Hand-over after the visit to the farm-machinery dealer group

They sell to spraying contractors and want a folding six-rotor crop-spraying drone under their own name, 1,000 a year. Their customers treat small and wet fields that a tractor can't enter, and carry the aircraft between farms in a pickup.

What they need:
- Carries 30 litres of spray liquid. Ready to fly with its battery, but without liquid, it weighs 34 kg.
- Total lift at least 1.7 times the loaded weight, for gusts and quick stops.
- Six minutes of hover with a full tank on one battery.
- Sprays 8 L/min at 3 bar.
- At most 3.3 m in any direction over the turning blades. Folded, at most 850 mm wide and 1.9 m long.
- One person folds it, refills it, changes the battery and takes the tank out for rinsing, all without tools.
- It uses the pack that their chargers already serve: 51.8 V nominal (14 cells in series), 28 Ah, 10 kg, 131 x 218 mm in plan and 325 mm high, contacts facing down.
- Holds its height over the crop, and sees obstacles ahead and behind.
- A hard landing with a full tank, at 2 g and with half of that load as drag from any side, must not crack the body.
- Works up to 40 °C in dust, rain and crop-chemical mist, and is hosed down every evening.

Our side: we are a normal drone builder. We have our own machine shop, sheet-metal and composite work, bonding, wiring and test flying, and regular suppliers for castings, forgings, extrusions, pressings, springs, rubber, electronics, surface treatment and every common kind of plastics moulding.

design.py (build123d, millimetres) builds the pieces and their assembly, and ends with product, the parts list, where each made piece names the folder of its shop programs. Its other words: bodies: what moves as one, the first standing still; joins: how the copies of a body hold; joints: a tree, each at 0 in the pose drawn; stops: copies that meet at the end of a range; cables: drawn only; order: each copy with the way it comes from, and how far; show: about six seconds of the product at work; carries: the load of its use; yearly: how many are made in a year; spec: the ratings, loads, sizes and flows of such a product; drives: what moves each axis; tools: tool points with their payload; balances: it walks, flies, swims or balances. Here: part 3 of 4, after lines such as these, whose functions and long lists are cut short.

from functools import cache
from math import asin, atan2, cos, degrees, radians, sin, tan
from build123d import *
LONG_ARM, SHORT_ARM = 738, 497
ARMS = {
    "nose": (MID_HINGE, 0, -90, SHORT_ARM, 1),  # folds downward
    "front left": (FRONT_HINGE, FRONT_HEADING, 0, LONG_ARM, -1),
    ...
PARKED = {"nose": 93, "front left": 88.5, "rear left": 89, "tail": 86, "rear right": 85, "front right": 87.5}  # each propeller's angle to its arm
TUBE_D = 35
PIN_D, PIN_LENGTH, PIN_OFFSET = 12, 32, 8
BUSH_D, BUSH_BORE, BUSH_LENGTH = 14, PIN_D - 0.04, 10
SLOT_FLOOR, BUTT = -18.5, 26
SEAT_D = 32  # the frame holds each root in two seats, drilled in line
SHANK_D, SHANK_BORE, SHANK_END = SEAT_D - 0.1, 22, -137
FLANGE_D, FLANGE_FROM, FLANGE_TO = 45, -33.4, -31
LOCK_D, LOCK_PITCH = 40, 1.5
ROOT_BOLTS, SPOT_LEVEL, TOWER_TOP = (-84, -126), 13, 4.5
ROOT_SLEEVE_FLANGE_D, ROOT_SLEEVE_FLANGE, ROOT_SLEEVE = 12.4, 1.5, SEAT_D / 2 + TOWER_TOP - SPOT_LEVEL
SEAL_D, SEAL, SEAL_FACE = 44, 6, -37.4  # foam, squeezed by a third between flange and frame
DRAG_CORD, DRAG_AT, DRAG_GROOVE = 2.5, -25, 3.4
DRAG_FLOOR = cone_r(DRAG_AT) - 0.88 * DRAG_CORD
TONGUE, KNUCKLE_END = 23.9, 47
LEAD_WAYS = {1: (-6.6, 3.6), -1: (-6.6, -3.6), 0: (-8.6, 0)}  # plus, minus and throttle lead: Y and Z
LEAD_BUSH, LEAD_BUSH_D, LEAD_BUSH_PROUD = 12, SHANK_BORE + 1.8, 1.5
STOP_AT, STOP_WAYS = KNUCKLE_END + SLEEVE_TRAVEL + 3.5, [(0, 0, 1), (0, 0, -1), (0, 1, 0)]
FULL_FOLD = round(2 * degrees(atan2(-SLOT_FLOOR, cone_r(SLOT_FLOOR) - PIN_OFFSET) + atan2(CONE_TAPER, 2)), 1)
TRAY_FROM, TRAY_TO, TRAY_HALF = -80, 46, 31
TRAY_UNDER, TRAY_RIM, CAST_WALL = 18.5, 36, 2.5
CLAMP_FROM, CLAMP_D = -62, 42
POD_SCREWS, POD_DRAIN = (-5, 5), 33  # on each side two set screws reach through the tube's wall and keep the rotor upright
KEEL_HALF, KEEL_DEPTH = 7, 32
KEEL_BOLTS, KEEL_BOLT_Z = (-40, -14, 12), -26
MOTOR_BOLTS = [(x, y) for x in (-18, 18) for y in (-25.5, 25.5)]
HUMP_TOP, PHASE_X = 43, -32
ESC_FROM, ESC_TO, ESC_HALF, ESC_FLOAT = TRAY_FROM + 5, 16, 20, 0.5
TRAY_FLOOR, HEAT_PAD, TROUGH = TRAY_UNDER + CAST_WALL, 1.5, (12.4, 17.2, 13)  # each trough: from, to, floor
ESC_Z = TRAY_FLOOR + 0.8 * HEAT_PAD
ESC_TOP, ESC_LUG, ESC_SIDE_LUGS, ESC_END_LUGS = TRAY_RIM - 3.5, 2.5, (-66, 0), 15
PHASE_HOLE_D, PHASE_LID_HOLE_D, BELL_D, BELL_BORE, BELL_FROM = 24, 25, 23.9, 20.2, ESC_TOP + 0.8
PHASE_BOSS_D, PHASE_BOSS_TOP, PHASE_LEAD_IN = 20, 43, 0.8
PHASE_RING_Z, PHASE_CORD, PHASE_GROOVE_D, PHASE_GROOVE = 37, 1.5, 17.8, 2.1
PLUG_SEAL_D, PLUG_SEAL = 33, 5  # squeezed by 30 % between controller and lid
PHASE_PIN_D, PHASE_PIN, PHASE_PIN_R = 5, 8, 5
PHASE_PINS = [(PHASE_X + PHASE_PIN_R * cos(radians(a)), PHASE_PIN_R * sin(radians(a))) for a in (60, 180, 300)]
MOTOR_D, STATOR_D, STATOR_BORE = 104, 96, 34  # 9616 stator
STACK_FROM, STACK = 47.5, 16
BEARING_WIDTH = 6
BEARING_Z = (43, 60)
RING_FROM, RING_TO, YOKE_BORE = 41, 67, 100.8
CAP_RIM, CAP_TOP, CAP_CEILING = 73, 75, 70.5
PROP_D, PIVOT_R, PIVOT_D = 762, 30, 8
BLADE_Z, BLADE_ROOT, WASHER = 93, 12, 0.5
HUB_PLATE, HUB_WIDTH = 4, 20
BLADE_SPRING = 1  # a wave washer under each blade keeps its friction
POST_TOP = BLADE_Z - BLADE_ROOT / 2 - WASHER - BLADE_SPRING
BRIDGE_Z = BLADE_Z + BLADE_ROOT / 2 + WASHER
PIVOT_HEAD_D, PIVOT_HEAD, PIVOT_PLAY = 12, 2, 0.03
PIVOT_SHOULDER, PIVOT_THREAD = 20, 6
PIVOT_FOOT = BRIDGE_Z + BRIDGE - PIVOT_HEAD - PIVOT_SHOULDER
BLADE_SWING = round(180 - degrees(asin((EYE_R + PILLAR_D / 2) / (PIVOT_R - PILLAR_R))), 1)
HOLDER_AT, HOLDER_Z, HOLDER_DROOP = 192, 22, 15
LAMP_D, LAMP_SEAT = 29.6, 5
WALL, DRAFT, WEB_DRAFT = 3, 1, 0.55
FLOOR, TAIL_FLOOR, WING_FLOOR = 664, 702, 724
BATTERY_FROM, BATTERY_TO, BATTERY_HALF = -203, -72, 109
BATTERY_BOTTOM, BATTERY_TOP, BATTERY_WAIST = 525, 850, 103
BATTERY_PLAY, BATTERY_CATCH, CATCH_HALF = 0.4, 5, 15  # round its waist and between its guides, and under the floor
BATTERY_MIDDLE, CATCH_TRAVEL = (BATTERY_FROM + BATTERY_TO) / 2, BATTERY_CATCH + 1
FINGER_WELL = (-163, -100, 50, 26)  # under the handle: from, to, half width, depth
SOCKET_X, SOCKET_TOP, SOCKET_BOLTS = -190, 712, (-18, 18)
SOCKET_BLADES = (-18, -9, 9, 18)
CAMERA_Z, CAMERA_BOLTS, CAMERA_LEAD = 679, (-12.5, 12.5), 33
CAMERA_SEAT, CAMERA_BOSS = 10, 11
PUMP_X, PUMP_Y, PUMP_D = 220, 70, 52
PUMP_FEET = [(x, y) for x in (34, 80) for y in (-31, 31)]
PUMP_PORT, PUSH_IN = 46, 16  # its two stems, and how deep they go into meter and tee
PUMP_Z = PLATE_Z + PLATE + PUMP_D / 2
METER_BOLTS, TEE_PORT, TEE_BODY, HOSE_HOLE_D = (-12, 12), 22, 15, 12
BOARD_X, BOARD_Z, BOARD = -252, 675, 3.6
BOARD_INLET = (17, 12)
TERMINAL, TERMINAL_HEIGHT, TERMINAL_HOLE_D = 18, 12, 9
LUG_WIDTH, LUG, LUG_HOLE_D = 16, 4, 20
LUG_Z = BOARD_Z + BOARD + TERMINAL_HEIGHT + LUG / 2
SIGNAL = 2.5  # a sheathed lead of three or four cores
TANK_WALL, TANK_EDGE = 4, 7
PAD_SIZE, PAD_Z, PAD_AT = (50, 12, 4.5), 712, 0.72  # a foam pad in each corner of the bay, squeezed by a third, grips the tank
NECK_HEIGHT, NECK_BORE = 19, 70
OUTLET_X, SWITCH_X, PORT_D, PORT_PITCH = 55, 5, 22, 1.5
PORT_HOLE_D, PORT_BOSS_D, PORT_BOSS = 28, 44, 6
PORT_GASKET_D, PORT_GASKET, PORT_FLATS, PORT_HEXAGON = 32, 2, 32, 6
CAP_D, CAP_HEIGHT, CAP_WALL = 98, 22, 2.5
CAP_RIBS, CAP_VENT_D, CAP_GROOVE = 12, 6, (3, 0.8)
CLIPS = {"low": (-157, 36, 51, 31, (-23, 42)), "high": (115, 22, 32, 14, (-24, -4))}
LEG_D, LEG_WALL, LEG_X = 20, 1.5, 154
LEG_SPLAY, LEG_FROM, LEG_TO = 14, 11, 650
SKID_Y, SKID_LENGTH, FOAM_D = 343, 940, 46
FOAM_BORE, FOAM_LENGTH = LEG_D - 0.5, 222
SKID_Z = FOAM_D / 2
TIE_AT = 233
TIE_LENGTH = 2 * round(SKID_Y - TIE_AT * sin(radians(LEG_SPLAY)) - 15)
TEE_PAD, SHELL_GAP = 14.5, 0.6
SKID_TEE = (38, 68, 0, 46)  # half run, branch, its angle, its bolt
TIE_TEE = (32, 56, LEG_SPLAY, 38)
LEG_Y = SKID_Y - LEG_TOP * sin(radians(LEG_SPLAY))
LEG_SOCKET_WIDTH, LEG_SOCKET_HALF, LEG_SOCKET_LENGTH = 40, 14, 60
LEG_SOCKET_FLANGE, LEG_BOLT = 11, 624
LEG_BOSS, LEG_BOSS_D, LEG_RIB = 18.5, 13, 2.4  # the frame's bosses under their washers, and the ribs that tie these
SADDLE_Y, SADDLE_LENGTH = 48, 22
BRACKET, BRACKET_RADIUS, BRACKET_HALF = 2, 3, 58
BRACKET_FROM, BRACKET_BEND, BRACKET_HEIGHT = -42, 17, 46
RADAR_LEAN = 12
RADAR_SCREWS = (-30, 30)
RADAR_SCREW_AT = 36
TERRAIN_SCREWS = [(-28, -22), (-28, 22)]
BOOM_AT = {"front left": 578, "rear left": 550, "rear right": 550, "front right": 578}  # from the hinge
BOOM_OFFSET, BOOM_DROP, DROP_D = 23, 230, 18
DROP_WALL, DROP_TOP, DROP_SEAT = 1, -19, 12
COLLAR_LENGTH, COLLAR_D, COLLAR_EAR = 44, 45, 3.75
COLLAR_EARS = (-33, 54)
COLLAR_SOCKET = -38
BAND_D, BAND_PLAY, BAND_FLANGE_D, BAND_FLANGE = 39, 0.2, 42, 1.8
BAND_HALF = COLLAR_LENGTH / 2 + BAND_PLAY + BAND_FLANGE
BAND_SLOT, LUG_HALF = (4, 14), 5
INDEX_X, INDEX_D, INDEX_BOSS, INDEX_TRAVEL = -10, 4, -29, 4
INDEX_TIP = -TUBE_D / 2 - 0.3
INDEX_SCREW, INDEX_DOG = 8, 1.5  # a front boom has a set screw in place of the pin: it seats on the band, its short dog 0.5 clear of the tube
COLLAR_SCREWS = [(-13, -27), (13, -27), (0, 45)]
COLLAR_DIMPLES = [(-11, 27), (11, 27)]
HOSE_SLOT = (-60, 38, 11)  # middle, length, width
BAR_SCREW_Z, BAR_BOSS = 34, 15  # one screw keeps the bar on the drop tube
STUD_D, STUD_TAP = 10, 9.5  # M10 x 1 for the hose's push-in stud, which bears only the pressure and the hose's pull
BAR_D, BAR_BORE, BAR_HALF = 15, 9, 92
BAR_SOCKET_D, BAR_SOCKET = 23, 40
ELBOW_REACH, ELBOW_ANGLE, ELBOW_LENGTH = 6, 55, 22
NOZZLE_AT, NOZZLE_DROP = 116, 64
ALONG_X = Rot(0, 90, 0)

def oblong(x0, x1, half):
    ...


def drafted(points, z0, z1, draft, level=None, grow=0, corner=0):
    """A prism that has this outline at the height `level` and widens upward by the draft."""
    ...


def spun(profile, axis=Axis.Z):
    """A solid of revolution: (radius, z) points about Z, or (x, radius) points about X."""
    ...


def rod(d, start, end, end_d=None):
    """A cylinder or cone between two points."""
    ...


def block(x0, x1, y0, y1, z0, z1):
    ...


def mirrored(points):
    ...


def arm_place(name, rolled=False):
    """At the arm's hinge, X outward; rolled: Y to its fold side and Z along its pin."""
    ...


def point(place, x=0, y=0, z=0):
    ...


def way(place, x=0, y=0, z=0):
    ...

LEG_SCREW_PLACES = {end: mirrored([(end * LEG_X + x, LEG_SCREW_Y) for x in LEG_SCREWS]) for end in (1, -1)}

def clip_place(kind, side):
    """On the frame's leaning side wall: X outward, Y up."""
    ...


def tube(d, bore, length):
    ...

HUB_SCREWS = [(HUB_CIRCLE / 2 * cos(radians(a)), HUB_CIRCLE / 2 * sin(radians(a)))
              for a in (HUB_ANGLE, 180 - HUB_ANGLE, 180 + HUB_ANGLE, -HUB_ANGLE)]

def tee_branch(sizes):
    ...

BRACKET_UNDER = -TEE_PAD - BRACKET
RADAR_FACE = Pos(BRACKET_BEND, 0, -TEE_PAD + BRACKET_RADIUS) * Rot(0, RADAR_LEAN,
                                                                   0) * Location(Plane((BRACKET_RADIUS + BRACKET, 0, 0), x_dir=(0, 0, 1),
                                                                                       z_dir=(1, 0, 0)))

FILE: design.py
def make_radar_bracket():
    with BuildPart() as bracket:
        add(block(BRACKET_FROM, BRACKET_BEND, -BRACKET_HALF, BRACKET_HALF, BRACKET_UNDER, -TEE_PAD))
        heel = bracket.faces().sort_by(Axis.X)[-1]
        revolve(heel, Axis((BRACKET_BEND, 0, -TEE_PAD + BRACKET_RADIUS), (0, -1, 0)), 90 - RADAR_LEAN)
        add(RADAR_FACE * block(0, BRACKET_HEIGHT, -BRACKET_HALF, BRACKET_HALF, -BRACKET, 0))
        add([rod(4.5, (x, y, 0), (x, y, -20)) for x, y in (*TERRAIN_SCREWS, (0, SADDLE_Y), (0, -SADDLE_Y))], mode=Mode.SUBTRACT)
        add([RADAR_FACE * rod(4.5, (RADAR_SCREW_AT, y, 1), (RADAR_SCREW_AT, y, -3)) for y in RADAR_SCREWS], mode=Mode.SUBTRACT)
    return bracket.part


# ================================================================ spray boom
def collar_half(up):
    """Half a collar round the arm with its flat ears, above (1) or below (-1) the joint."""
    z0, z1 = sorted((0, up * 40))
    plan = [(-COLLAR_LENGTH / 2, COLLAR_EARS[0]), (COLLAR_LENGTH / 2, COLLAR_EARS[0]), (COLLAR_LENGTH / 2, COLLAR_EARS[1]),
            (-COLLAR_LENGTH / 2, COLLAR_EARS[1])]
    with BuildPart() as half:
        add(rod(COLLAR_D, (-30, 0, 0), (30, 0, 0)))
        add(block(-30, 30, -60, 60, -COLLAR_EAR, COLLAR_EAR))
        add(drafted(plan, z0, z1, -up, 0, corner=6), mode=Mode.INTERSECT)
    return half.part


def band_room():
    return rod(BAND_D + BAND_PLAY, (-30, 0, 0), (30, 0, 0))


BAND_PROFILE = [(end * x, d / 2) for end in (1, -1) for x, d in
                ((BAND_HALF, BAND_FLANGE_D), (BAND_HALF - BAND_FLANGE, BAND_FLANGE_D), (BAND_HALF - BAND_FLANGE, BAND_D))[::end]]
BAND_BORE = TUBE_D + 0.1


def make_collar_band():
    with BuildPart() as band:
        add(spun([*BAND_PROFILE, (-BAND_HALF, BAND_BORE / 2), (BAND_HALF, BAND_BORE / 2)], Axis.X))
        add([block(*BAND_SLOT, -LUG_HALF, 30, -30, 30), rod(INDEX_D + 0.1, (INDEX_X, 0, -30), (INDEX_X, 0, 30))], mode=Mode.SUBTRACT)
    return band.part


def lower_collar_room():
    return rod(DROP_D - 1, (0, BOOM_OFFSET, DROP_TOP + 3), (0, BOOM_OFFSET, 0), DROP_D - 0.4)


def lower_collar_moulding():
    with BuildPart() as collar:
        add(collar_half(-1))
        add(rod(DROP_D + 5, (0, BOOM_OFFSET, COLLAR_SOCKET), (0, BOOM_OFFSET, -2), DROP_D + 6))
        add(rod(12, (INDEX_X, 0, INDEX_BOSS), (INDEX_X, 0, -BAND_D / 2), 12.4))
        add([band_room(), lower_collar_room(), rod(DROP_D + 0.1, (0, BOOM_OFFSET, DROP_TOP), (0, BOOM_OFFSET, COLLAR_SOCKET), DROP_D + 0.45)],
            mode=Mode.SUBTRACT)
        add(block(BAND_SLOT[0] + 0.5, BAND_SLOT[1] - 0.5, -LUG_HALF, LUG_HALF, -BAND_D / 2 - 1, -12) - rod(-2 * INDEX_TIP, (0, 0, 0), (30, 0, 0)))
        add([rod(4.5, (x, y, 0), (x, y, -5)) for x, y in COLLAR_SCREWS], mode=Mode.SUBTRACT)
        add(rod(4.8, (INDEX_X, 0, INDEX_BOSS), (INDEX_X, 0, -12), 4.3), mode=Mode.SUBTRACT)
    return collar.part


def make_lower_collar():
    with BuildPart() as collar:
        add(lower_collar_moulding())
        add(rod(6, (INDEX_X, 0, INDEX_BOSS), (INDEX_X, 0, -12)), mode=Mode.SUBTRACT)
    return collar.part


def collar_box(wall=0):
    plan = [(-19, 10), (19, 10), (19, COLLAR_EARS[1] - 0.5), (-19, COLLAR_EARS[1] - 0.5)]
    return drafted(plan, -bool(wall), 14 - wall, -2, 0, -wall, 6)


def upper_collar_room():
    pilots = [rod(3.7, (x, y, 0), (x, y, 15), 3.35) for x, y in COLLAR_SCREWS]
    return (collar_box(2.6) - rod(8.4, (*COLLAR_SCREWS[2], -1), (*COLLAR_SCREWS[2], 14), 9)).fuse(*pilots)


def make_upper_collar():
    with BuildPart() as collar:
        add([collar_half(1), collar_box()])
        add([Pos(x, y) * drafted(oblong(-4.6, 4.6, 4.6), 2, 13, -1.5, corner=1.5) for x, y in COLLAR_SCREWS[:2]])
        add([drafted([(x + u, v) for u, v in ((1.2, -17), (-1.2, -17), (-1.2, y + 3), (1.2, y + 3))], 2, 12.5, -1.5) for x, y in COLLAR_SCREWS[:2]])
        add([rod(7.6, (x, y, 13.2), (x, y, 14), 8) for x, y in COLLAR_DIMPLES], mode=Mode.SUBTRACT)
        add([band_room(), upper_collar_room()], mode=Mode.SUBTRACT)
    return collar.part


DROP_LENGTH = BOOM_DROP + DROP_TOP - DROP_SEAT


BAR_SCREW_HOLE = (BAR_SCREW_Z - BOOM_DROP - DROP_TOP, 3)  # where, and size


def hose_slot(more=0):
    with BuildPart() as slot:
        with BuildSketch(Plane.YZ):
            with Locations((0, HOSE_SLOT[0] - DROP_TOP)):
                SlotOverall(HOSE_SLOT[1] + 2 * more, HOSE_SLOT[2] + 2 * more, rotation=90)
        extrude(amount=DROP_D)
    return slot.part

def make_drop_tube():
    """Hangs from z = 0; the hose goes in by the slot."""
    z, d = BAR_SCREW_HOLE
    with BuildPart() as drop:
        add(Pos(0, 0, -DROP_LENGTH) * tube(DROP_D, DROP_D - 2 * DROP_WALL, DROP_LENGTH))
        add([hose_slot(), rod(d, (0, -DROP_D, z), (0, DROP_D, z))], mode=Mode.SUBTRACT)
    return drop.part


def bar_bores(past=0):
    flare = 2 * tan(radians(0.5))
    runs = [(rod(BAR_BORE - flare * BAR_HALF, (0, 0, 0), (end * (BAR_HALF + past), 0, 0), BAR_BORE + flare * past), Vector(end, 0, 0))
            for end in (1, -1)]
    top = BAR_SOCKET + past
    socket = spun([(0, 4.5), (STUD_D / 2 - 1, 4.5), (STUD_D / 2 - 0.9, DROP_SEAT), (DROP_D / 2 + 0.05, DROP_SEAT),
                   (DROP_D / 2 + 0.05 + flare * (top - DROP_SEAT) / 2, top), (0, top)])
    return runs + [(socket, Vector(0, 0, 1))]


def bar_moulding():
    with BuildPart() as bar:
        add(rod(BAR_D, (-BAR_HALF, 0, 0), (BAR_HALF, 0, 0)))
        add(spun([(0, 0), (BAR_D / 2 - 1, 0), (BAR_SOCKET_D / 2, DROP_SEAT - 1), (BAR_SOCKET_D / 2, BAR_SOCKET), (0, BAR_SOCKET)]))
        add(rod(7.4, (0, 0, BAR_SCREW_Z), (0, BAR_BOSS, BAR_SCREW_Z), 6.8))
        add([*(bore for bore, _ in bar_bores()), rod(2.4, (0, 0, BAR_SCREW_Z), (0, BAR_BOSS, BAR_SCREW_Z))], mode=Mode.SUBTRACT)
    return bar.part


def make_boom_bar():
    tapped, r = DROP_SEAT - STUD_TAP, STUD_D / 2 - 0.5
    with BuildPart() as bar:
        add(bar_moulding())
        add(spun([(0, tapped - 1.5 - 0.6 * r), (r, tapped - 1.5), (r, tapped), (STUD_D / 2, tapped), (STUD_D / 2, DROP_SEAT), (0, DROP_SEAT)]),
            mode=Mode.SUBTRACT)
    return bar.part


# ================================================================ bought parts
def screw(d, length, head_d, head, round_head=False, key=0):
    with BuildPart() as piece:
        top = [(head_d / 2, 0.15 * head), (0.42 * head_d, 0.55 * head),
               (0.24 * head_d, head)] if round_head else [(head_d / 2, 0.9 * head), (0.45 * head_d, head)]
        add(spun([(0, -length), (0.38 * d, -length), (d / 2, 0.12 * d - length), (d / 2, 0), (head_d / 2, 0), *top, (0, head)]))
        with BuildSketch(Plane.XY.offset(head)):
            RegularPolygon(key / 2, 6, major_radius=False)
        extrude(amount=-0.55 * head, mode=Mode.SUBTRACT)
    return piece.part


def make_cap_screw(d, length):
    return screw(d, length, {4: 7, 5: 8.5, 8: 13}[d], d, key={4: 3, 5: 4, 8: 6}[d])


def make_button_screw(d, length):
    return screw(d, length, {3: 5.7, 4: 7.6, 5: 9.5, 6: 10.5}[d], 0.55 * d, True, {3: 2, 4: 2.5, 5: 3, 6: 4}[d])


def make_set_screw(d, length, dog_d=0, dog=0):
    tip = [(dog_d / 2, -length), (dog_d / 2, dog - length), (d / 2, dog - length)] if dog else [(0.31 * d, -length), (d / 2, 0.19 * d - length)]
    with BuildPart() as piece:
        add(spun([(0, -length), *tip, (d / 2, 0), (0, 0)]))
        with BuildSketch():
            RegularPolygon(d / 4, 6, major_radius=False)
        extrude(amount=-0.6 * d, mode=Mode.SUBTRACT)
    return piece.part


def make_tapping_screw(d, length):
    head_d, head = 1.9 * d, 0.83 * d
    with BuildPart() as piece:
        add(spun([(0, -length), (0.1 * d, -length), (d / 2, 0.8 * d - length), (d / 2, 0), (head_d / 2, 0), (head_d / 2, 0.58 * head),
                  (0.34 * head_d, head), (0, head)]))
        add([block(-a, a, -b, b, 0.46 * head, head) for a, b in ((0.45 * d, 0.1 * d), (0.1 * d, 0.45 * d))], mode=Mode.SUBTRACT)
    return piece.part


def make_nut(d, flats, height, collar=0):
    with BuildPart() as nut:
        with BuildSketch():
            RegularPolygon(flats / 2, 6, major_radius=False)
        extrude(amount=height)
        if collar:
            add(rod(0.94 * flats, (0, 0, height), (0, 0, height + collar), 0.8 * flats))
        Hole(d / 2)
    return nut.part


def make_drag_ring():
    with BuildPart() as ring:
        Torus(DRAG_FLOOR + DRAG_CORD / 2, DRAG_CORD / 2)
    return ring.part


def make_lead_bush():
    """Grips the three leads where they leave the root, so that they never slide past its bolts, and keeps spray out of the body."""
    tip, lip, r = SLOT_FLOOR - LEAD_BUSH, SLOT_FLOOR + LEAD_BUSH_PROUD, LEAD_BUSH_D / 2
    with BuildPart() as bush:
        add(spun([(tip, 0), (tip, SHANK_BORE / 2 - 0.5), (tip + 3, r), (lip, r), (lip, 0)], Axis.X))
        add([rod(5 if pole else SIGNAL, (tip, *at), (lip, *at)) for pole, at in LEAD_WAYS.items()], mode=Mode.SUBTRACT)
    return bush.part


INDEX_THREAD, INDEX_BODY = 8, 12


def make_index_plunger():
    """Screws into its boss from below."""
    with BuildPart() as body:
        add([Pos(0, 0, -INDEX_BODY) * make_nut(INDEX_D, 8, INDEX_BODY), rod(6, (0, 0, -1), (0, 0, INDEX_THREAD))])
        Hole(INDEX_D / 2 + 0.03)
    return body.part


def make_index_pin():
    tip, knob = INDEX_TIP - INDEX_BOSS, -INDEX_BODY
    return spun([(0, knob - 9), (6, knob - 9), (6, knob - 6), (4, knob - 3), (4, knob), (INDEX_D / 2, knob), (INDEX_D / 2, tip - 0.3),
                 (INDEX_D / 2 - 0.3, tip), (0, tip)])


def make_pivot_screw():
    r = (PIVOT_D - PIVOT_PLAY) / 2
    with BuildPart() as piece:
        add(screw(6, PIVOT_SHOULDER + PIVOT_THREAD, PIVOT_HEAD_D, PIVOT_HEAD, key=4))
        add(spun([(0, -PIVOT_SHOULDER), (r - 0.2, -PIVOT_SHOULDER), (r, 0.2 - PIVOT_SHOULDER), (r, 0), (0, 0)]))
    return piece.part


def make_stator():
    with BuildPart() as stator:
        with BuildSketch(Plane.XY.offset(STACK_FROM)):
            Circle(STATOR_D / 2)
            Circle(STATOR_D / 2 - 2, mode=Mode.SUBTRACT)
            with PolarLocations(STATOR_D / 2 - 1, 24, 7.5):
                Rectangle(4, 2.4, mode=Mode.SUBTRACT)
            Circle(27)
            with PolarLocations(36, 24):
                Rectangle(21, 4)
            Circle(STATOR_BORE / 2, mode=Mode.SUBTRACT)
        extrude(amount=STACK)
        with PolarLocations(0, 24):  # the coils
            add(drafted([(28, -3.2), (45, -5.2), (45, 5.2), (28, 3.2)], STACK_FROM - 2.5, STACK_FROM + STACK + 2.5, 0))
        roof, r = PHASE_BOSS_TOP + 0.3, PHASE_PIN_D / 2
        with Locations((PHASE_X, 0)):
            add(spun([(0, roof), (BELL_BORE / 2, roof), (BELL_BORE / 2, BELL_FROM + 1.5 * PHASE_LEAD_IN), (BELL_BORE / 2 + PHASE_LEAD_IN, BELL_FROM),
                      (BELL_D / 2 - 0.5, BELL_FROM), (BELL_D / 2, BELL_FROM + 0.5), (BELL_D / 2, STACK_FROM - 2), (0, STACK_FROM - 2)]))
        with Locations(*PHASE_PINS):
            add(spun([(0, roof - PHASE_PIN), (r - 0.5, roof - PHASE_PIN), (r, roof - PHASE_PIN + 1), (r, roof), (0, roof)]))
    return stator.part


def make_magnet_ring():
    with BuildPart() as ring:
        add(Pos(0, 0, RING_FROM) * tube(MOTOR_D, YOKE_BORE, RING_TO - RING_FROM))
        with PolarLocations(0, 28):
            add(block(STATOR_D / 2 + 0.4, YOKE_BORE / 2 + 0.3, -4.5, 4.5, STACK_FROM, STACK_FROM + STACK))
    return ring.part


# Plus, minus, throttle and lamp lead are potted into the controller, and leave it through a moulded strain relief
ESC_LEADS, ESC_LEAD_Z, ESC_RELIEF = {1: 5.5, -1: -5.5, 0: 1.4, "lamp": -1.4}, ESC_Z + 5, 3


def make_speed_controller():
    r, floor, half = PHASE_BOSS_D / 2, PHASE_GROOVE_D / 2, PHASE_GROOVE / 2
    with BuildPart() as esc:
        add(block(ESC_FROM, ESC_TO, -ESC_HALF, ESC_HALF, ESC_Z, ESC_TOP))
        add([rod(9, (x, -18, ESC_TOP + 3.5), (x, 18, ESC_TOP + 3.5)) for x in (-70.2, -61)])  # its capacitors lie in the lid's hump
        with Locations((PHASE_X, 0)):
            add(spun([(0, ESC_TOP), (r, ESC_TOP), (r, PHASE_RING_Z - half), (floor, PHASE_RING_Z - half), (floor, PHASE_RING_Z + half),
                      (r, PHASE_RING_Z + half), (r, PHASE_BOSS_TOP - PHASE_LEAD_IN), (r - PHASE_LEAD_IN, PHASE_BOSS_TOP), (0, PHASE_BOSS_TOP)]))
        with Locations(*((*p, PHASE_BOSS_TOP) for p in PHASE_PINS)):  # a sprung contact floats in each socket
            CounterSinkHole(PHASE_PIN_D / 2 + 0.05, PHASE_PIN_D / 2 + 0.5, PHASE_PIN + 0.5, 60)
        with BuildSketch(Plane.YZ.offset(ESC_TO)):
            with Locations((0, ESC_LEAD_Z)):
                SlotCenterToCenter(2 * ESC_LEADS[1], 7.5)
        extrude(amount=ESC_RELIEF)
    return esc.part


def make_phase_ring():
    with BuildPart() as ring:
        Torus((PHASE_GROOVE_D + PHASE_CORD) / 2, PHASE_CORD / 2)
    return ring.part


CATCH_TOP, CATCH_HEIGHT, CATCH_BACK = FLOOR - 0.3, 12, BATTERY_WAIST - 10


def make_battery():
    x0, x1, middle, seat = BATTERY_FROM, BATTERY_TO, BATTERY_MIDDLE, FLOOR + WALL
    with BuildPart() as battery:
        add(drafted(oblong(x0, x1, BATTERY_HALF), seat, BATTERY_TOP, 0, corner=5))
        chamfer(battery.edges().group_by(Axis.Z)[-1], 2)
        add(drafted(oblong(x0 + 3, x1 - 3, BATTERY_WAIST), BATTERY_BOTTOM, seat, 0, corner=8))
        chamfer(battery.edges().group_by(Axis.Z)[0], 4)
        for side in (1, -1):
            flute = [(middle - 32, 110), (middle - 26, 91), (middle + 8, 91), (middle + 14, 110)]
            add(drafted([(x, side * y) for x, y in flute][::side], BATTERY_BOTTOM - 1, FLOOR - 16, 0), mode=Mode.SUBTRACT)
            add(block(x0 + 10, x0 + 36, *sorted((side * (BATTERY_HALF - 3), side * 120)), BATTERY_TOP - 24, BATTERY_TOP - 10), mode=Mode.SUBTRACT)
            for half, y0, y1 in ((CATCH_HALF + 0.2, CATCH_BACK, 120), (CATCH_HALF + 2.2, CATCH_BACK - CATCH_TRAVEL, CATCH_BACK + 2)):
                add(block(middle - half, middle + half, *sorted((side * y0, side * y1)), CATCH_TOP - CATCH_HEIGHT - 0.1, CATCH_TOP + 0.1),
                    mode=Mode.SUBTRACT)
        add(block(x0 - 1, SOCKET_X + 14, -32, 32, BATTERY_BOTTOM - 1, SOCKET_TOP + 1), mode=Mode.SUBTRACT)
        for y in SOCKET_BLADES:  # flared slots, in which sprung contacts float
            slot = Pos(SOCKET_X, y, SOCKET_TOP + 1)
            add([slot * block(-9, 9, -2, 2, 0, 16), slot * drafted(oblong(-9, 9, 2), -0.5, 2, -30, 2)], mode=Mode.SUBTRACT)
        add(block(x0 + 8, x0 + 36, -50, 50, BATTERY_TOP - 1, BATTERY_TOP + 2))
        add(drafted(oblong(*FINGER_WELL[:3]), BATTERY_TOP - FINGER_WELL[3], BATTERY_TOP, 0, corner=8), mode=Mode.SUBTRACT)
        with Locations((middle - 12, 0, BATTERY_TOP)):  # its handle; a trigger in it draws both catches in
            add(drafted(oblong(-16, 16, 74), 0, 9, -10, corner=3) - block(-20, 20, -52, 52, -1, 3))
    return battery.part


def make_battery_catch():
    """Springs out under the frame's floor; its ramp lets the battery's weight push it in."""
    tip, low = BATTERY_WAIST + BATTERY_PLAY + BATTERY_CATCH, CATCH_TOP - CATCH_HEIGHT
    with BuildPart() as catch:
        with BuildSketch(Plane.YZ):
            Polygon((CATCH_BACK, low), (BATTERY_WAIST - 0.5, low), (tip, CATCH_TOP - 1), (tip, CATCH_TOP), (CATCH_BACK, CATCH_TOP), align=None)
        extrude(amount=CATCH_HALF, both=True)
        add(block(-CATCH_HALF - 2, CATCH_HALF + 2, CATCH_BACK, CATCH_BACK + 2, low, CATCH_TOP))
    return catch.part


def make_battery_socket():
    top, z, bolt = SOCKET_TOP - FLOOR - WALL, LUG_Z - FLOOR - WALL, BOARD_X + BOARD_INLET[0] - SOCKET_X
    with BuildPart() as socket:
        add(drafted(oblong(-11, 11, 28), 0, top, 0, corner=3))
        for y in SOCKET_BLADES:
            add([block(-8, 8, y - 1, y + 1, top - 1, top + 14), Pos(0, y, top + 14) * drafted(oblong(-8, 8, 1), 0, 2, -20)])
        for y in (BOARD_INLET[1], -BOARD_INLET[1]):  # each lug's shroud fills its hole in the web
            add([rod(LUG_HOLE_D - 0.4, (-10, y, z), (-23, y, z)),
                 block(bolt - 9, -20, y - LUG_WIDTH / 2, y + LUG_WIDTH / 2, z - LUG / 2, z + LUG / 2)])
            add(rod(9, (bolt, y, 0), (bolt, y, top)), mode=Mode.SUBTRACT)
        add([rod(4, (0, y, 0), (0, y, 10)) for y in SOCKET_BOLTS], mode=Mode.SUBTRACT)
    return socket.part


def make_power_terminal():
    """Its spigot is soldered through the board."""
    with BuildPart() as terminal:
        Box(TERMINAL, TERMINAL, TERMINAL_HEIGHT, align=(Align.CENTER, Align.CENTER, Align.MIN))
        add(rod(TERMINAL_HOLE_D - 0.2, (0, 0, -BOARD - 1), (0, 0, 0)))
        add(rod(8, (0, 0, 1), (0, 0, TERMINAL_HEIGHT)), mode=Mode.SUBTRACT)
    return terminal.part


def make_pump(side):
    """Along X from its ports: diaphragm head, then the motor with its controller. The head is turned so that the outlet looks to that side."""
    r = PUMP_D / 2
    with BuildPart() as pump:
        with BuildSketch(Plane.YZ.offset(-22)):
            RectangleRounded(PUMP_D, PUMP_D - 2, 9)
        extrude(amount=44)
        add([rod(PUMP_D - 2, (22, 0, 0), (101, 0, 0)), rod(12, (0, 0, 0), (0, -side * PUMP_PORT, 0)), rod(8, (0, 0, 0), (0, side * PUMP_PORT, 0))])
        add([block(x - 6, x + 6, -36, 36, -r, 3 - r) for x, y in PUMP_FEET if y > 0])
        add([rod(4.5, (x, y, -r), (x, y, 3 - r)) for x, y in PUMP_FEET], mode=Mode.SUBTRACT)
        add([rod(8, (0, 0, 0), (0, -side * PUMP_PORT, 0)), rod(5, (0, 0, 0), (0, side * PUMP_PORT, 0)), rod(24, (-8, 0, 0), (8, 0, 0))],
            mode=Mode.SUBTRACT)
        add([rod(6.06, (14, 0, 0), (101, 0, 0)), rod(22, (20, 0, 0), (32, 0, 0)), rod(31, (40, 0, 0), (80, 0, 0))], mode=Mode.SUBTRACT)
    return pump.part


def make_pump_rotor():
    with BuildPart() as rotor:
        add([rod(6, (14.2, 0, 0), (100.5, 0, 0)), rod(16, (21, 0, 1.5), (31, 0, 1.5)), rod(30, (41, 0, 0), (79, 0, 0))])
    return rotor.part


METER_PORT = PUMP_Y - PUMP_PORT + PUSH_IN
SUCTION_D, METER_COLLET_D, METER_COLLET = 12, 13.6, WALL + 2  # the hose from the tank; its socket's collet reaches through the floor


def make_flow_meter():
    """Each pump's inlet stem slides into a push-in socket, whose O-ring seals on it. A third, underneath, takes the 12 mm hose."""
    z = PUMP_Z - FLOOR - WALL
    with BuildPart() as meter:
        add(drafted(oblong(-18, 18, 14), 0, z + 14, 0, corner=4))
        add([rod(20, (0, -METER_PORT, z), (0, METER_PORT, z)), rod(METER_COLLET_D, (0, 0, -METER_COLLET), (0, 0, 1))])
        add([rod(8, (0, -METER_PORT, z), (0, METER_PORT, z)), rod(9, (0, 0, 0), (0, 0, z + 5)),
             rod(SUCTION_D, (0, 0, -METER_COLLET), (0, 0, PUSH_IN - METER_COLLET)),
             *(rod(12.2, (0, side * (METER_PORT - PUSH_IN - 1), z), (0, side * METER_PORT, z)) for side in (1, -1)),
             *(rod(3, (x, 0, 0), (x, 0, 8)) for x in METER_BOLTS)], mode=Mode.SUBTRACT)
        add([facing((0, side * (METER_PORT - 6), z), (0, -side, 0)) * tube(14, 12, 4) for side in (1, -1)])
    return meter.part


def make_hose_tee():
    """Its branch points to -Y and is pushed on a pump's outlet; its run feeds the front boom below and the rear one above."""
    with BuildPart() as piece:
        ways = [Vector(0, 0, 1), Vector(0, 0, -1), Vector(0, -1, 0)]
        add([rod(TEE_BODY, ways[0] * TEE_PORT, ways[1] * TEE_PORT), rod(TEE_BODY - 0.5, (0, 0, 0), ways[2] * TEE_PORT)])
        add([rod(8, out * (TEE_PORT - PUSH_IN), out * TEE_PORT) for out in ways], mode=Mode.SUBTRACT)
        add([rod(6, ways[0] * TEE_PORT, ways[1] * TEE_PORT), rod(5, (0, 0, 0), ways[2] * TEE_PORT)], mode=Mode.SUBTRACT)
    return piece.part


STUD_THREAD, STUD_BODY = 7, 19


def make_hose_stud():
    return spun([(2.5, -STUD_THREAD), (STUD_D / 2, -STUD_THREAD), (STUD_D / 2, 0), (7, 0), (7, STUD_BODY - 3), (5.5, STUD_BODY - 3), (5.5, STUD_BODY),
                 (4, STUD_BODY), (4, 3), (2.5, 3)])


def make_hose_grommet():
    """Lines the drop tube's slot."""
    with BuildPart() as grommet:
        add(Pos(0, 0, -DROP_LENGTH) * tube(DROP_D + 2, DROP_D - 2 * DROP_WALL - 1.6, DROP_LENGTH))
        add(hose_slot(1), mode=Mode.INTERSECT)
        add([hose_slot(-1.2), make_drop_tube()], mode=Mode.SUBTRACT)
    return grommet.part


def make_floor_grommet(hole_d, bore):
    r = hole_d / 2
    return spun([(bore / 2, -1.5), (r + 2, -1.5), (r + 2, 0), (r + 0.1, 0), (r + 0.1, WALL), (r + 0.8, WALL), (r - 1, WALL + 2),
                 (bore / 2, WALL + 2)])


def make_lead_clip():
    """Sticks to a wall at y = 0; the leads are pushed in through the gap in its top."""
    with BuildPart() as clip:
        with BuildSketch(Plane.YZ):
            Rectangle(23.2, 13.8, align=(Align.MAX, Align.CENTER))
            with Locations((-11.6, 0)):
                RectangleRounded(21.2, 12, 1, mode=Mode.SUBTRACT)
            with Locations((-20, 6.5)):
                Rectangle(2, 2, mode=Mode.SUBTRACT)
        extrude(amount=6, both=True)
    return clip.part


def make_tank_pad():
    """Its ends are bevelled, so that the tank slides in."""
    length, width, thickness = PAD_SIZE
    with BuildPart() as pad:
        with BuildSketch(Plane.XZ):
            Trapezoid(length, thickness, 25, align=(Align.CENTER, Align.MIN))
        extrude(amount=width / 2, both=True)
    return pad.part


# From the tank's underside
PORT_SEAT = -PORT_BOSS - 0.8 * PORT_GASKET
PORT_FOOT = PORT_SEAT - PORT_HEXAGON
OUTLET_DROP, OUTLET_REACH, OUTLET_END, SWITCH_END = 38, 26, 26, 20


def make_port_boss():
    with BuildPart() as boss:
        add(spun([(0, -PORT_BOSS), (PORT_BOSS_D / 2 - 2, -PORT_BOSS), (PORT_BOSS_D / 2, -2), (PORT_BOSS_D / 2, 0), (PORT_HOLE_D / 2, 0),
                  (PORT_HOLE_D / 2, TANK_WALL), (0, TANK_WALL)]))
        Hole(PORT_D / 2)
    return boss.part


def port_plug():
    """The thread, and the hexagon that squeezes the gasket."""
    with BuildPart() as plug:
        with BuildSketch(Plane.XY.offset(PORT_FOOT)):
            RegularPolygon(PORT_FLATS / 2, 6, major_radius=False)
        extrude(amount=PORT_HEXAGON)
        add(rod(PORT_D, (0, 0, PORT_SEAT), (0, 0, TANK_WALL)))
    return plug.part


def make_tank_outlet():
    with BuildPart() as outlet:
        add([port_plug(), rod(16, (0, 0, -OUTLET_END), (0, 0, 0)), rod(19, (0, 0, 0), (0, 0, 30))])
        add([rod(12, (0, 0, -OUTLET_END), (0, 0, 28)), rod(9, (0, -12, 10), (0, 12, 10))], mode=Mode.SUBTRACT)
    return outlet.part


def make_outlet_coupling():
    """Its elbow ends in a push-in socket for the 12 mm hose."""
    with BuildPart() as coupling:
        add([rod(26, (0, 0, -OUTLET_END - 4), (0, 0, PORT_FOOT - 0.5)), rod(18, (0, 0, -OUTLET_DROP - 9), (0, 0, -OUTLET_END)),
             rod(SUCTION_D + 5, (0, 0, -OUTLET_DROP), (OUTLET_REACH, 0, -OUTLET_DROP))])
        add([rod(16, (0, 0, -OUTLET_END), (0, 0, 0)), rod(12, (0, 0, -OUTLET_DROP - 6), (0, 0, 0)),
             rod(9, (0, 0, -OUTLET_DROP), (OUTLET_REACH, 0, -OUTLET_DROP)),
             rod(SUCTION_D, (OUTLET_REACH - PUSH_IN, 0, -OUTLET_DROP), (OUTLET_REACH, 0, -OUTLET_DROP))], mode=Mode.SUBTRACT)
    return coupling.part


def make_level_switch():
    with BuildPart() as switch:
        add([port_plug(), rod(10, (0, 0, -SWITCH_END), (0, 0, 0)), rod(6, (0, 0, 0), (0, 0, 36)), rod(14, (0, 0, 14), (0, 0, 30))])
    return switch.part


def make_cap_vent():
    """An umbrella over a slit stem: it lets air in as the tank empties, and lifts if the tank warms up."""
    r = CAP_VENT_D / 2 + 0.1
    return spun([(0, -5.5), (r - 0.8, -5.5), (r + 0.6, -CAP_WALL), (r, -CAP_WALL), (r, 0), (8, 0), (7, 1), (3, 2), (0, 2)])


def make_strainer():
    r = NECK_BORE / 2 - 0.3
    return spun([(0, -70), (r - 9, -70), (r, -4), (r, 0), (r + 2, 0), (r + 2, 0.8), (r - 1.5, 0.8), (r - 1.5, -4), (r - 9.6, -69.2), (0, -69.2)])


ELBOW_WAY, ELBOW_CORNER = Vector(cos(radians(ELBOW_ANGLE)), 0, -sin(radians(ELBOW_ANGLE))), Vector(ELBOW_REACH, 0, 0)


def make_elbow():
    mitre = Plane(ELBOW_CORNER, z_dir=ELBOW_WAY + Vector(1, 0, 0))
    with BuildPart() as elbow:
        add(rod(BAR_D, (0, 0, 0), (ELBOW_REACH + 10, 0, 0)).split(mitre, Keep.BOTTOM))
        add(rod(BAR_D, ELBOW_CORNER - ELBOW_WAY * 10, ELBOW_CORNER + ELBOW_WAY * ELBOW_LENGTH).split(mitre, Keep.TOP))
        add(rod(BAR_BORE - 0.22, (-10, 0, 0), (0, 0, 0)))
        add([rod(5.4, (-10, 0, 0), ELBOW_CORNER + Vector(2, 0, 0)),
             rod(BAR_BORE, ELBOW_CORNER - ELBOW_WAY * 1.5, ELBOW_CORNER + ELBOW_WAY * ELBOW_LENGTH)], mode=Mode.SUBTRACT)
    return elbow.part


NOZZLE_KNEE = (NOZZLE_AT - BAR_HALF - ELBOW_REACH) / ELBOW_WAY.X


def make_nozzle_body():
    """From the elbow's corner: a slanted inlet, the anti-drip valve's knob, and a threaded outlet."""
    knee = ELBOW_WAY * NOZZLE_KNEE
    valve, foot = Vector(knee.X, 0, 14 - NOZZLE_DROP), Vector(knee.X, 0, -NOZZLE_DROP - 10)
    mitre, out = Plane(knee, z_dir=ELBOW_WAY + Vector(0, 0, -1)), Vector(cos(radians(12)), 0, sin(radians(12)))
    with BuildPart() as body:
        add(rod(BAR_D, ELBOW_WAY * ELBOW_LENGTH, knee + ELBOW_WAY * 8).split(mitre, Keep.BOTTOM))
        add(rod(BAR_D, knee + Vector(0, 0, 8), foot).split(mitre, Keep.TOP))
        add([rod(BAR_BORE, ELBOW_WAY * 11, ELBOW_WAY * (ELBOW_LENGTH + 1)), rod(13, valve, valve + out * 13),
             rod(21, valve + out * 12, valve + out * 26, 18)])
        add([rod(5, ELBOW_WAY * 10, knee + ELBOW_WAY), rod(5.6, knee + Vector(0, 0, 2), foot)], mode=Mode.SUBTRACT)
    return body.part


def make_nozzle_cap():
    """Hangs from z = 0; its flat-fan tip is set in it."""
    with BuildPart() as cap:
        add(spun([(0, -25), (4, -25), (6.5, -21), (8.5, -21), (10, -14), (12, -12), (12, 0), (0, 0)]))
        add(drafted(oblong(-19, 19, 2.5), -17, -3, 8, corner=1.5))
        add([rod(BAR_D, (0, 0, -10), (0, 0, 0)), rod(5, (0, 0, -22), (0, 0, 0)), block(-6, 6, -0.5, 0.5, -26, -21)], mode=Mode.SUBTRACT)
    return cap.part


def make_skid_plug():
    return spun([(0, -12), (LEG_D / 2 - LEG_WALL - 0.6, -12), (LEG_D / 2 - LEG_WALL + 0.3, -10), (LEG_D / 2 - LEG_WALL + 0.3, 0), (LEG_D / 2, 0),
                 (LEG_D / 2, 3), (0, 3)])


def make_obstacle_radar():
    with BuildPart() as radar:
        add(drafted(oblong(-44, 44, 51), 0, 27, -2, corner=6))
        chamfer(radar.edges().group_by(Axis.Z)[-1], 2)
        add(drafted(oblong(-47, 47, 55), 0, 4, 0, corner=6))
        with Locations(*mirrored([(x, 51, 15) for x in (-12, -4, 4, 12)])):  # three ribs on each side
            Box(4, 5, 18, mode=Mode.SUBTRACT)
        add([rod(4, (RADAR_SCREW_AT - RADAR_MIDDLE, y, 0), (RADAR_SCREW_AT - RADAR_MIDDLE, y, 10)) for y in RADAR_SCREWS], mode=Mode.SUBTRACT)
    return radar.part


RADAR_MIDDLE = 12


def make_terrain_radar():
    with BuildPart() as radar:
        add(drafted(oblong(-50, 12, 36), -20, 0, 2, corner=6))
        add([rod(4, (x, y, 0), (x, y, -10)) for x, y in TERRAIN_SCREWS], mode=Mode.SUBTRACT)
    return radar.part


def make_camera():
    """Looks along Z: a lens between two lamps."""
    with BuildPart() as camera:
        with BuildSketch():
            SlotOverall(86, 28)
        extrude(amount=14)
        add([rod(d, (x, 0, 13), (x, 0, z)) for x, d, z in ((-29, 23, 17), (0, 15, 19), (29, 23, 17))])
        add([rod(d, (x, 0, z), (x, 0, 20), d + 3) for x, d, z in ((-29, 14, 14), (0, 8, 17), (29, 14, 14))], mode=Mode.SUBTRACT)
        add([rod(d, (x, 0, z), (x, 0, 20)) for x in CAMERA_BOLTS for d, z in ((3.2, 0), (6.4, CAMERA_SEAT))], mode=Mode.SUBTRACT)
    return camera.part


def make_tail_lamp():
    return spun([(0, -12), (5, -12), (5, 0), (10, 0), (10, 3), (6, 7), (0, 8)])


def make_link_antenna():
    return spun([(0, -12), (5, -12), (5, 0), (8, 0), (8, 10), (5.5, 14), (5, 76), (3, 80), (0, 80)])


def make_antenna():
    return spun([(0, -6), (3, -6), (3, 0), (9.5, 0), (9.5, 33), (8, 35), (0, 35)])


# Modules on the deck: middle, and length, width, height. Their sockets face the tail.
MODULES = {"Flight controller": ((277, 0), (72, 48, 20)), "Power module": ((272, -56), (55, 35, 16)), "CAN hub": ((274, -104), (60, 45, 14)),
           "Radio": ((277, 60), (60, 50, 22)), "Satellite receiver": ((268, 110), (45, 35, 13))}
MODULE_SOCKET, MODULE_LEAD = 4, 7


def make_module(name):
    length, width, height = MODULES[name][1]
    with BuildPart() as module:
        add(drafted(oblong(-length / 2, length / 2, width / 2), 0, height, 0, corner=4))
        chamfer(module.edges().group_by(Axis.Z)[-1], 1)
        add(block(-length / 2 - MODULE_SOCKET, 0, 4 - width / 2, width / 2 - 4, MODULE_LEAD - 4, MODULE_LEAD + 4))
        if name == "Radio":
            add(Pos(0, 0, height - 6) * tube(36, 14, 7), mode=Mode.SUBTRACT)
            with PolarLocations(0, 7):
                add(block(6, 17, -0.8, 0.8, height - 7, height - 1))
    return module.part


# ================================================================ where every copy goes, and in which order
PLACES = {}
BODIES = {"frame": []}
JOINS = []
JOINTS = []
STOPS = []
DRIVES = []
UP = (0, 0, 1)
DOWN = (0, 0, -1)


def put(piece, place=Location(), body="frame"):
    """Adds a copy of a piece to a body and gives its name."""
    PLACES.setdefault(piece, []).append(place)
    name = f"{piece}-{len(PLACES[piece])}"
    BODIES.setdefault(body, []).append(name)
    return name


def facing(at, z):
    return Location(Plane(at, z_dir=z))


def step(copies, side=None, travel=30):
    copies = [copies] if isinstance(copies, str) else list(copies)
    return {"put": copies, "from": list(side), "travel": travel} if side is not None else {"put": copies}


def group(name, steps, side, travel):
    return [{"group": name, "steps": steps}, step("@" + name, side, travel)]


def fitted(piece, place, points, side, travel=30, body="frame"):
    """One step that puts a screw, nut or washer at each point of a place, its own Z the way that it comes from."""
    return step([put(piece, place * facing(p, side), body) for p in points], way(place, *side), travel)


def bolted(screw_name, nut, place, points, side, grip, body="frame"):
    back = -Vector(side)
    return [fitted(screw_name, place, points, side, 50, body), fitted(nut, place, [Vector(p) + back * grip for p in points], tuple(back), 10, body)]


def joint(name, kind, on, place, axis=UP, **more):
    JOINTS.append({"name": name, "type": kind, "on": on, "moves": name, "at": list(place.position), "axis": list(way(place, *axis)), **more})


def pod_place(name):
    return arm_place(name) * Pos(ARMS[name][3], 0, 0)


def motor_steps(name):
    pod, arm, rotor = pod_place(name), f"{name} fold", f"{name} rotor"
    base, stator = put("Motor base", pod, arm), put("Stator", pod, arm)
    cap, ring, shaft = (put(piece, pod * Rot(0, 0, PARKED[name]), rotor) for piece in ("Rotor cap", "Magnet ring", "Motor shaft"))
    lower, upper = ([put("Bearing outer ring", pod * Pos(0, 0, z), arm), put("Bearing inner ring", pod * Pos(0, 0, z), rotor)] for z in BEARING_Z)
    between = pod * Pos(0, 0, BEARING_Z[0] + BEARING_WIDTH)
    # The bearings are a light push fit with retaining compound; thrust goes through washer, spacers and the base's shoulder
    JOINS.extend([[stator, base, "glue"], [ring, cap, "glue"], [shaft, cap, "press"], *([rings[0], base, "press"] for rings in (lower, upper)),
                  *([rings[1], shaft, "press"] for rings in (lower, upper))])
    # Cap, shaft and magnet ring are balanced together to G6.3, with epoxy putty inside the cap's skirt, before the bell goes on.
    joint(rotor, "hinge", arm, pod * Pos(0, 0, BEARING_Z[1]), (0, 0, ARMS[name][4]))
    DRIVES.append({"joint": rotor, "by": [stator, ring], "rated": 4, "peak": 8, "speed": 31200})
    return [step(base), step(upper, DOWN, 35), step([put("Outer spacer", between, arm), put("Inner spacer", between, rotor)], DOWN),
            step(lower, DOWN), step(stator, UP), *group(f"{name} bell", [step(cap), step(shaft, UP, 40), step(ring, DOWN)], UP, 40),
            fitted("Retaining washer", pod, [(0, 0, BEARING_Z[0])], DOWN, 20, rotor),
            fitted("Shaft screw", pod, [(0, 0, BEARING_Z[0] - 1.2)], DOWN, 20, rotor)]


def pod_steps(name, arm_tube):
    pod, arm = pod_place(name), f"{name} fold"
    mount, esc, lid = (put(piece, pod, arm) for piece in ("Motor mount", "Speed controller", "Mount lid"))
    end = pod * Pos(TRAY_TO, 0, 0) * ALONG_X
    lens, lamp = put("Lens", end, arm), put("Lamp board", end * Pos(0, 0, LAMP_SEAT - 1.6), arm)
    pad = put("Thermal pad", pod * Pos(0, 0, (TRAY_FLOOR + ESC_Z - HEAT_PAD) / 2), arm)
    ring = put("Phase ring", pod * Pos(PHASE_X, 0, PHASE_RING_Z), arm)
    seal = put("Plug seal", pod * Pos(PHASE_X, 0, (ESC_TOP + TRAY_RIM - PLUG_SEAL) / 2), arm)
    JOINS.extend([[pad, mount, "glue"], [seal, esc, "glue"], [lamp, lens, "glue"], [lens, mount, "glue"], [mount, arm_tube, "clamp"]])
    grip = KEEL_HALF + 0.13
    # The controller's leads are drawn through tube, hinge and root as the mount goes on.
    controller = group(f"{name} controller", [step(esc), step(ring, UP, 15), step(seal, UP, 20)], UP, 30)
    return [*group(f"{name} mount", [step(mount), step(pad, UP), *controller], way(pod, 1), 130),
            *(fitted("Pod screw", pod, [(x, side * CLAMP_D / 2, 0) for x in POD_SCREWS], (0, side, 0), 15, arm) for side in (1, -1)),
            *bolted("Keel bolt", "Nut M4", pod, [(x, grip, KEEL_BOLT_Z) for x in KEEL_BOLTS], (0, 1, 0), 2 * grip, arm),
            step(lid, UP), step(put("Wave spring", pod * Pos(0, 0, BEARING_Z[0] - 1), arm), UP), *group(f"{name} motor", motor_steps(name), UP, 30),
            fitted("Motor screw", pod, [(x, y, TRAY_UNDER) for x, y in MOTOR_BOLTS], DOWN, 30, arm),
            *group(f"{name} lamp", [step(lens), step(lamp, way(pod, -1))], way(pod, 1), 20)]


def holder_steps(name):
    flat, body = arm_place(name) * Pos(HOLDER_AT, 0, 0), f"{name} holder"
    wire = flat * Pos(0, 0, HOLDER_Z)
    saddle, fork = put("Holder saddle", flat, f"{name} fold"), put("Holder fork", wire * Rot(0, -HOLDER_DROOP, 0), body)
    JOINS.append([saddle, ARM_TUBES[name], "glue"])
    joint(body, "hinge", f"{name} fold", wire, (0, 1, 0), holds_by=[saddle, fork])
    return [step(saddle, UP), step(fork, UP)]


ARM_TUBES, BANDS = {}, {}

def arm_steps(name):
    flat, rolled, arm, lock = arm_place(name), arm_place(name, True), f"{name} fold", f"{name} lock"
    pin_place, out = rolled * Pos(0, PIN_OFFSET, 0), way(flat, 1)
    root, knuckle, sleeve = put("Arm root", rolled), put("Knuckle", rolled, arm), put("Lock sleeve", rolled, lock)
    pin = put("Hinge pin", pin_place * Pos(0, 0, -PIN_LENGTH / 2))
    bushes = [put("Hinge bush", pin_place * Pos(0, 0, z), arm) for z in (TONGUE / 2 - BUSH_LENGTH, -TONGUE / 2)]
    arm_tube = ARM_TUBES[name] = put("Long tube" if ARMS[name][3] == LONG_ARM else "Short tube", flat * Pos(KNUCKLE_END, 0, 0) * ALONG_X, arm)
    drag, lead_bush = put("Drag ring", flat * Pos(DRAG_AT, 0, 0) * ALONG_X), put("Lead bush", rolled)
    stop = put("Stop screw", flat * facing((STOP_AT, 0, -TUBE_D / 2), DOWN), arm)
    JOINS.extend([[pin, root, "press"], [lead_bush, root, "press"], *([bush, knuckle, "press"] for bush in bushes), [arm_tube, knuckle, "glue"]])
    joint(arm, "hinge", "frame", pin_place, range=[0, FOLDS[name]], after={lock: UNLOCKED, **FOLDS_AFTER[name]}, holds_by=[bushes[0], pin])
    # The sleeve leaves its thread after eight turns and is slid the rest of the way
    joint(lock, "screw", arm, flat, (1, 0, 0), pitch=LOCK_PITCH, range=[0, UNLOCKED], comes_out=True)
    STOPS.extend([{"joint": arm, "at": 0, "between": [knuckle, root]}, {"joint": lock, "at": UNLOCKED, "between": [sleeve, stop]}])
    if name not in BOOM_AT:
        STOPS.append({"joint": arm, "at": FULL_FOLD, "between": [knuckle, root]})
    steps = [step(root), step(drag, out, 60), step(lead_bush, out, 65),
             *group(f"{name} knuckle", [step(knuckle), step(bushes[0], way(rolled, z=1)), step(bushes[1], way(rolled, z=-1))], out, 45),
             step(pin, way(rolled, z=1), 45), step(sleeve, out, 165), step(arm_tube, out, 85), step(stop, DOWN, 15),
             step(put("Root seal", flat * Pos((SEAL_FACE + FLANGE_FROM - SEAL) / 2, 0, 0) * ALONG_X), -out, 110)]
    if name in BOOM_AT:  # bonded in a jig that holds the tube by its holes
        BANDS[name] = put("Collar band", collar_place(name), arm)
        JOINS.append([BANDS[name], arm_tube, "glue"])
        steps.append(step(BANDS[name], out, 240))
    else:
        steps += holder_steps(name)
    steps += pod_steps(name, arm_tube)
    seat = -SEAT_D / 2 - TOWER_TOP
    return [*group(f"{name} arm", steps, out, 115), step([put("Root sleeve", flat * Pos(u, 0, seat)) for u in ROOT_BOLTS], DOWN, 90),
            fitted("Root bolt", flat, [(u, 0, SPOT_LEVEL) for u in ROOT_BOLTS], UP, 60),
            fitted("Nut M5", flat, [(u, 0, seat - ROOT_SLEEVE_FLANGE) for u in ROOT_BOLTS], DOWN, 90)]


def propeller_steps(name):
    """Built on the bench from two blades paired by their moment, balanced on a mandrel in the hub's bore to 6 g mm, and fitted whole."""
    across, rotor = pod_place(name) * Rot(0, 0, PARKED[name]), f"{name} rotor"
    pivots = {f"{name} blade {k + 1}": across * Rot(0, 0, 180 * k) * Pos(PIVOT_R, 0, 0) for k in (0, 1)}
    hub = put("Blade hub", across, rotor)
    blades = [put("Anticlockwise blade" if ARMS[name][4] > 0 else "Clockwise blade", place * Pos(0, 0, BLADE_Z), body)
              for body, place in pivots.items()]
    eyes = []
    for (body, place), one in zip(pivots.items(), blades):
        bush = put("Blade bush", place * Pos(0, 0, BLADE_Z), body)
        JOINS.append([one, bush, "overmould"])
        eyes += group(body, [step(bush), step(one, UP)], UP, 30)
    springs, under, over = ([put(piece, place * Pos(0, 0, z), rotor) for place in pivots.values()] for piece, z in (
        ("Blade spring", POST_TOP), ("Blade washer", POST_TOP + BLADE_SPRING), ("Blade washer", BRIDGE_Z - WASHER)))
    for (body, place), one, washer in zip(pivots.items(), blades, over):
        joint(body, "hinge", rotor, place * Pos(0, 0, BLADE_Z), range=[-BLADE_SWING, BLADE_SWING], holds_by=[washer, one])
        STOPS.extend({"joint": body, "at": end, "between": [one, hub]} for end in (-BLADE_SWING, BLADE_SWING))
    bench = [step(hub), step(springs, UP), step(under, UP), *eyes, step(over, UP), step(put("Blade bridge", across * Pos(0, 0, BRIDGE_Z), rotor), UP),
             fitted("Pivot screw", across, [(x, 0, PIVOT_FOOT + PIVOT_SHOULDER) for x in (PIVOT_R, -PIVOT_R)], UP, 35, rotor)]
    return [*group(f"{name} propeller", bench, UP, 30),
            fitted("Screw M4x10", across, [(x, y, CAP_TOP + HUB_PLATE) for x, y in HUB_SCREWS], UP, 40, rotor)]


def collar_place(name):
    """On the arm, with Y to its fold side."""
    return arm_place(name) * Pos(BOOM_AT[name], 0, 0) * Rot(0, 0, ARMS[name][2])


def boom_body(name):
    return f"{name} boom" if name.startswith("rear") else f"{name} fold"


def boom_steps(name):
    collar, body = collar_place(name), boom_body(name)
    top = point(collar, 0, BOOM_OFFSET, DROP_TOP)
    middle = Pos(point(collar, 0, BOOM_OFFSET, -BOOM_DROP)) * Rot(0, 0, 90)
    lower, upper = put("Lower collar", collar, body), put("Upper collar", collar, body)
    inboard = Pos(top) * Rot(0, 0, 90 if name.endswith("right") else -90)
    drop, grommet, bar = put("Drop tube", inboard, body), put("Hose grommet", inboard, body), put("Boom bar", middle, body)
    JOINS.extend([[drop, lower, "glue"], [grommet, drop, "press"]])
    steps = [step(lower), step(drop, DOWN), step(grommet, way(inboard, 1), 15),
             *group(f"{name} bar", [step(bar), step(put("Hose stud", middle * Pos(0, 0, DROP_SEAT), body), UP, 45)], DOWN, 40),
             fitted("Board screw", middle, [(0, BAR_BOSS, BAR_SCREW_Z)], (0, 1, 0), 15, body)]
    for turn in (0, 180):
        end = middle * Rot(0, 0, turn) * Pos(BAR_HALF, 0, 0)
        elbow, nozzle = put("Elbow", end, body), put("Nozzle body", end * Pos(ELBOW_CORNER), body)
        JOINS.extend([[elbow, bar, "glue"], [nozzle, elbow, "press"]])  # the elbow's push-in collet and O-ring hold the nozzle
        steps += [step(elbow, way(end, 1), 20), step(nozzle, way(end, *ELBOW_WAY), 20),
                  step(put("Nozzle cap", end * Pos(NOZZLE_AT - BAR_HALF, 0, -NOZZLE_DROP), body), DOWN, 20)]
    boss, band = collar * Pos(INDEX_X, 0, INDEX_BOSS), BANDS[name]
    if name.startswith("rear"):
        # Turned up, so that it passes over the front arm in folding.
        index = f"{name} index"
        lock = plunger, pin = [put("Index plunger", boss, body), put("Index pin", boss, index)]
        joint(body, "hinge", f"{name} fold", collar, (1, 0, 0), range=[0, BOOM_UP], after={index: INDEX_TRAVEL}, holds_by=[pin, band])
        joint(index, "slide", body, boss, DOWN, range=[0, INDEX_TRAVEL], holds_by=[plunger, pin])
        STOPS.extend({"joint": body, "at": end, "between": [lower, band]} for end in (0, BOOM_UP))
    else:
        lock = put("Index screw", collar * facing((INDEX_X, 0, -BAND_D / 2 + INDEX_DOG - INDEX_SCREW), DOWN), body)
    return [*group(f"{name} drop", steps, DOWN, 40), step(upper, UP),
            fitted("Collar screw", collar, [(x, y, -COLLAR_EAR) for x, y in COLLAR_SCREWS], DOWN, 25, body), step(lock, DOWN, 20)]


def leg_place(x, side):
    """At the skid's axis, Z up the leg."""
    return Pos(x, side * SKID_Y, SKID_Z) * Rot(side * LEG_SPLAY, 0, 0)


def tee_bolts(place, sizes):
    points = [Vector(0, TEE_PAD, 0) + at for at in (Vector(), tee_branch(sizes) * sizes[3])]
    return [bolted("Tee bolt", "Nut M4", place, [p], (0, 1, 0), 2 * TEE_PAD) for p in points]


def tie_place(end):
    """On the tie's axis, X away from the body."""
    return Pos(end * LEG_X, 0, point(leg_place(0, 1), z=TIE_AT).Z) * Rot(0, 0, 90 - 90 * end)


def trestle_steps(end):
    """Two legs on their tie, with the radars."""
    tie = tie_place(end)
    steps = [step(put("Tie", tie * Rot(-90, 0, 0) * Pos(0, 0, -TIE_LENGTH / 2)))]
    steps += [step(put("Radar saddle", tie * Pos(0, side * SADDLE_Y, 0) * Rot(90, 0, 0)), way(tie, y=side), 260) for side in (1, -1)]
    steps += group(f"radars {end}", [step(put("Radar bracket", tie)), step(put("Terrain radar", tie * Pos(0, 0, BRACKET_UNDER)), DOWN),
                                     fitted("Radar screw", tie, [(x, y, -TEE_PAD) for x, y in TERRAIN_SCREWS], UP, 20),
                                     step(put("Obstacle radar", tie * RADAR_FACE * Pos(RADAR_MIDDLE, 0, 0)), way(tie * RADAR_FACE, z=1)),
                                     fitted("Radar screw", tie * RADAR_FACE, [(RADAR_SCREW_AT, y, -BRACKET) for y in RADAR_SCREWS], DOWN, 15)],
                   DOWN, 80)
    steps += bolted("Long bolt", "Nut M4", tie, [(0, y, TEE_PAD) for y in (SADDLE_Y, -SADDLE_Y)], UP, TEE_PAD - BRACKET_UNDER)
    for side in (1, -1):
        leg = leg_place(end * LEG_X, side)
        knee = leg * Pos(0, 0, TIE_AT) * Rot(0, 0, -90 * side)
        steps += [step(put("Left tie shell", knee), way(knee, y=1)), step(put("Leg", leg * Pos(0, 0, LEG_FROM)), way(knee, y=-1)),
                  step(put("Right tie shell", knee), way(knee, y=-1)), *(s for pair in tee_bolts(knee, TIE_TEE) for s in pair),
                  step(put("Leg socket", Pos(end * LEG_X, side * LEG_Y, FLOOR) * Rot(0, 0, 90 - 90 * side)), way(leg, z=1), 70),
                  *bolted("Leg bolt", "Nut M4", leg, [(-LEG_SOCKET_WIDTH / 2, 0, LEG_BOLT)], (-1, 0, 0), LEG_SOCKET_WIDTH)]
    return [*group(f"trestle {end}", steps, DOWN, 40),
            fitted("Washer M6", Location(), [(*p, FLOOR + LEG_BOSS) for p in LEG_SCREW_PLACES[end]], UP, 140),
            fitted("Leg screw", Location(), [(*p, FLOOR + LEG_BOSS + 1.6) for p in LEG_SCREW_PLACES[end]], UP, 160)]


def skid_steps(side):
    middle = leg_place(0, side)
    skid = put("Skid", middle * ALONG_X * Pos(0, 0, -SKID_LENGTH / 2))
    steps, last = [step(skid)], []
    for end in (1, -1):
        foot, tip = leg_place(end * LEG_X, side) * Rot(0, -90, 0), facing(point(middle, end * SKID_LENGTH / 2), (end, 0, 0))
        foam, plug = put("Skid sleeve", tip * Pos(0, 0, 3 - FOAM_LENGTH)), put("Skid plug", tip)
        through_skid, through_leg = tee_bolts(foot, SKID_TEE)
        JOINS.extend([[foam, skid, "press"], [plug, skid, "press"]])
        steps += [step(put("Skid tee", foot * Rot(90 + 90 * side, 0, 0)), (end, 0, 0), 370), *through_skid,
                  step(foam, (end, 0, 0), 230), step(plug, (end, 0, 0), 20)]
        last += through_leg
    return [*group(f"skid {side}", steps, way(middle, z=-1), 70), *last]


def clip_steps():
    steps = []
    for kind, arm in (("low", "front"), ("high", "rear")):
        for side, name in ((1, f"{arm} left"), (-1, f"{arm} right")):
            place = clip_place(kind, side)
            STOWED[name] = put(f"{kind.capitalize()} clip", place)
            steps.append(step(STOWED[name], (0, side, 0)))
            for z in CLIPS[kind][4]:  # the lower one first, while a spanner reaches its nut from above
                steps += bolted("Clip screw", "Nut M4", place, [(4, z, 0)], (1, 0, 0), 4 + WALL)
    return steps
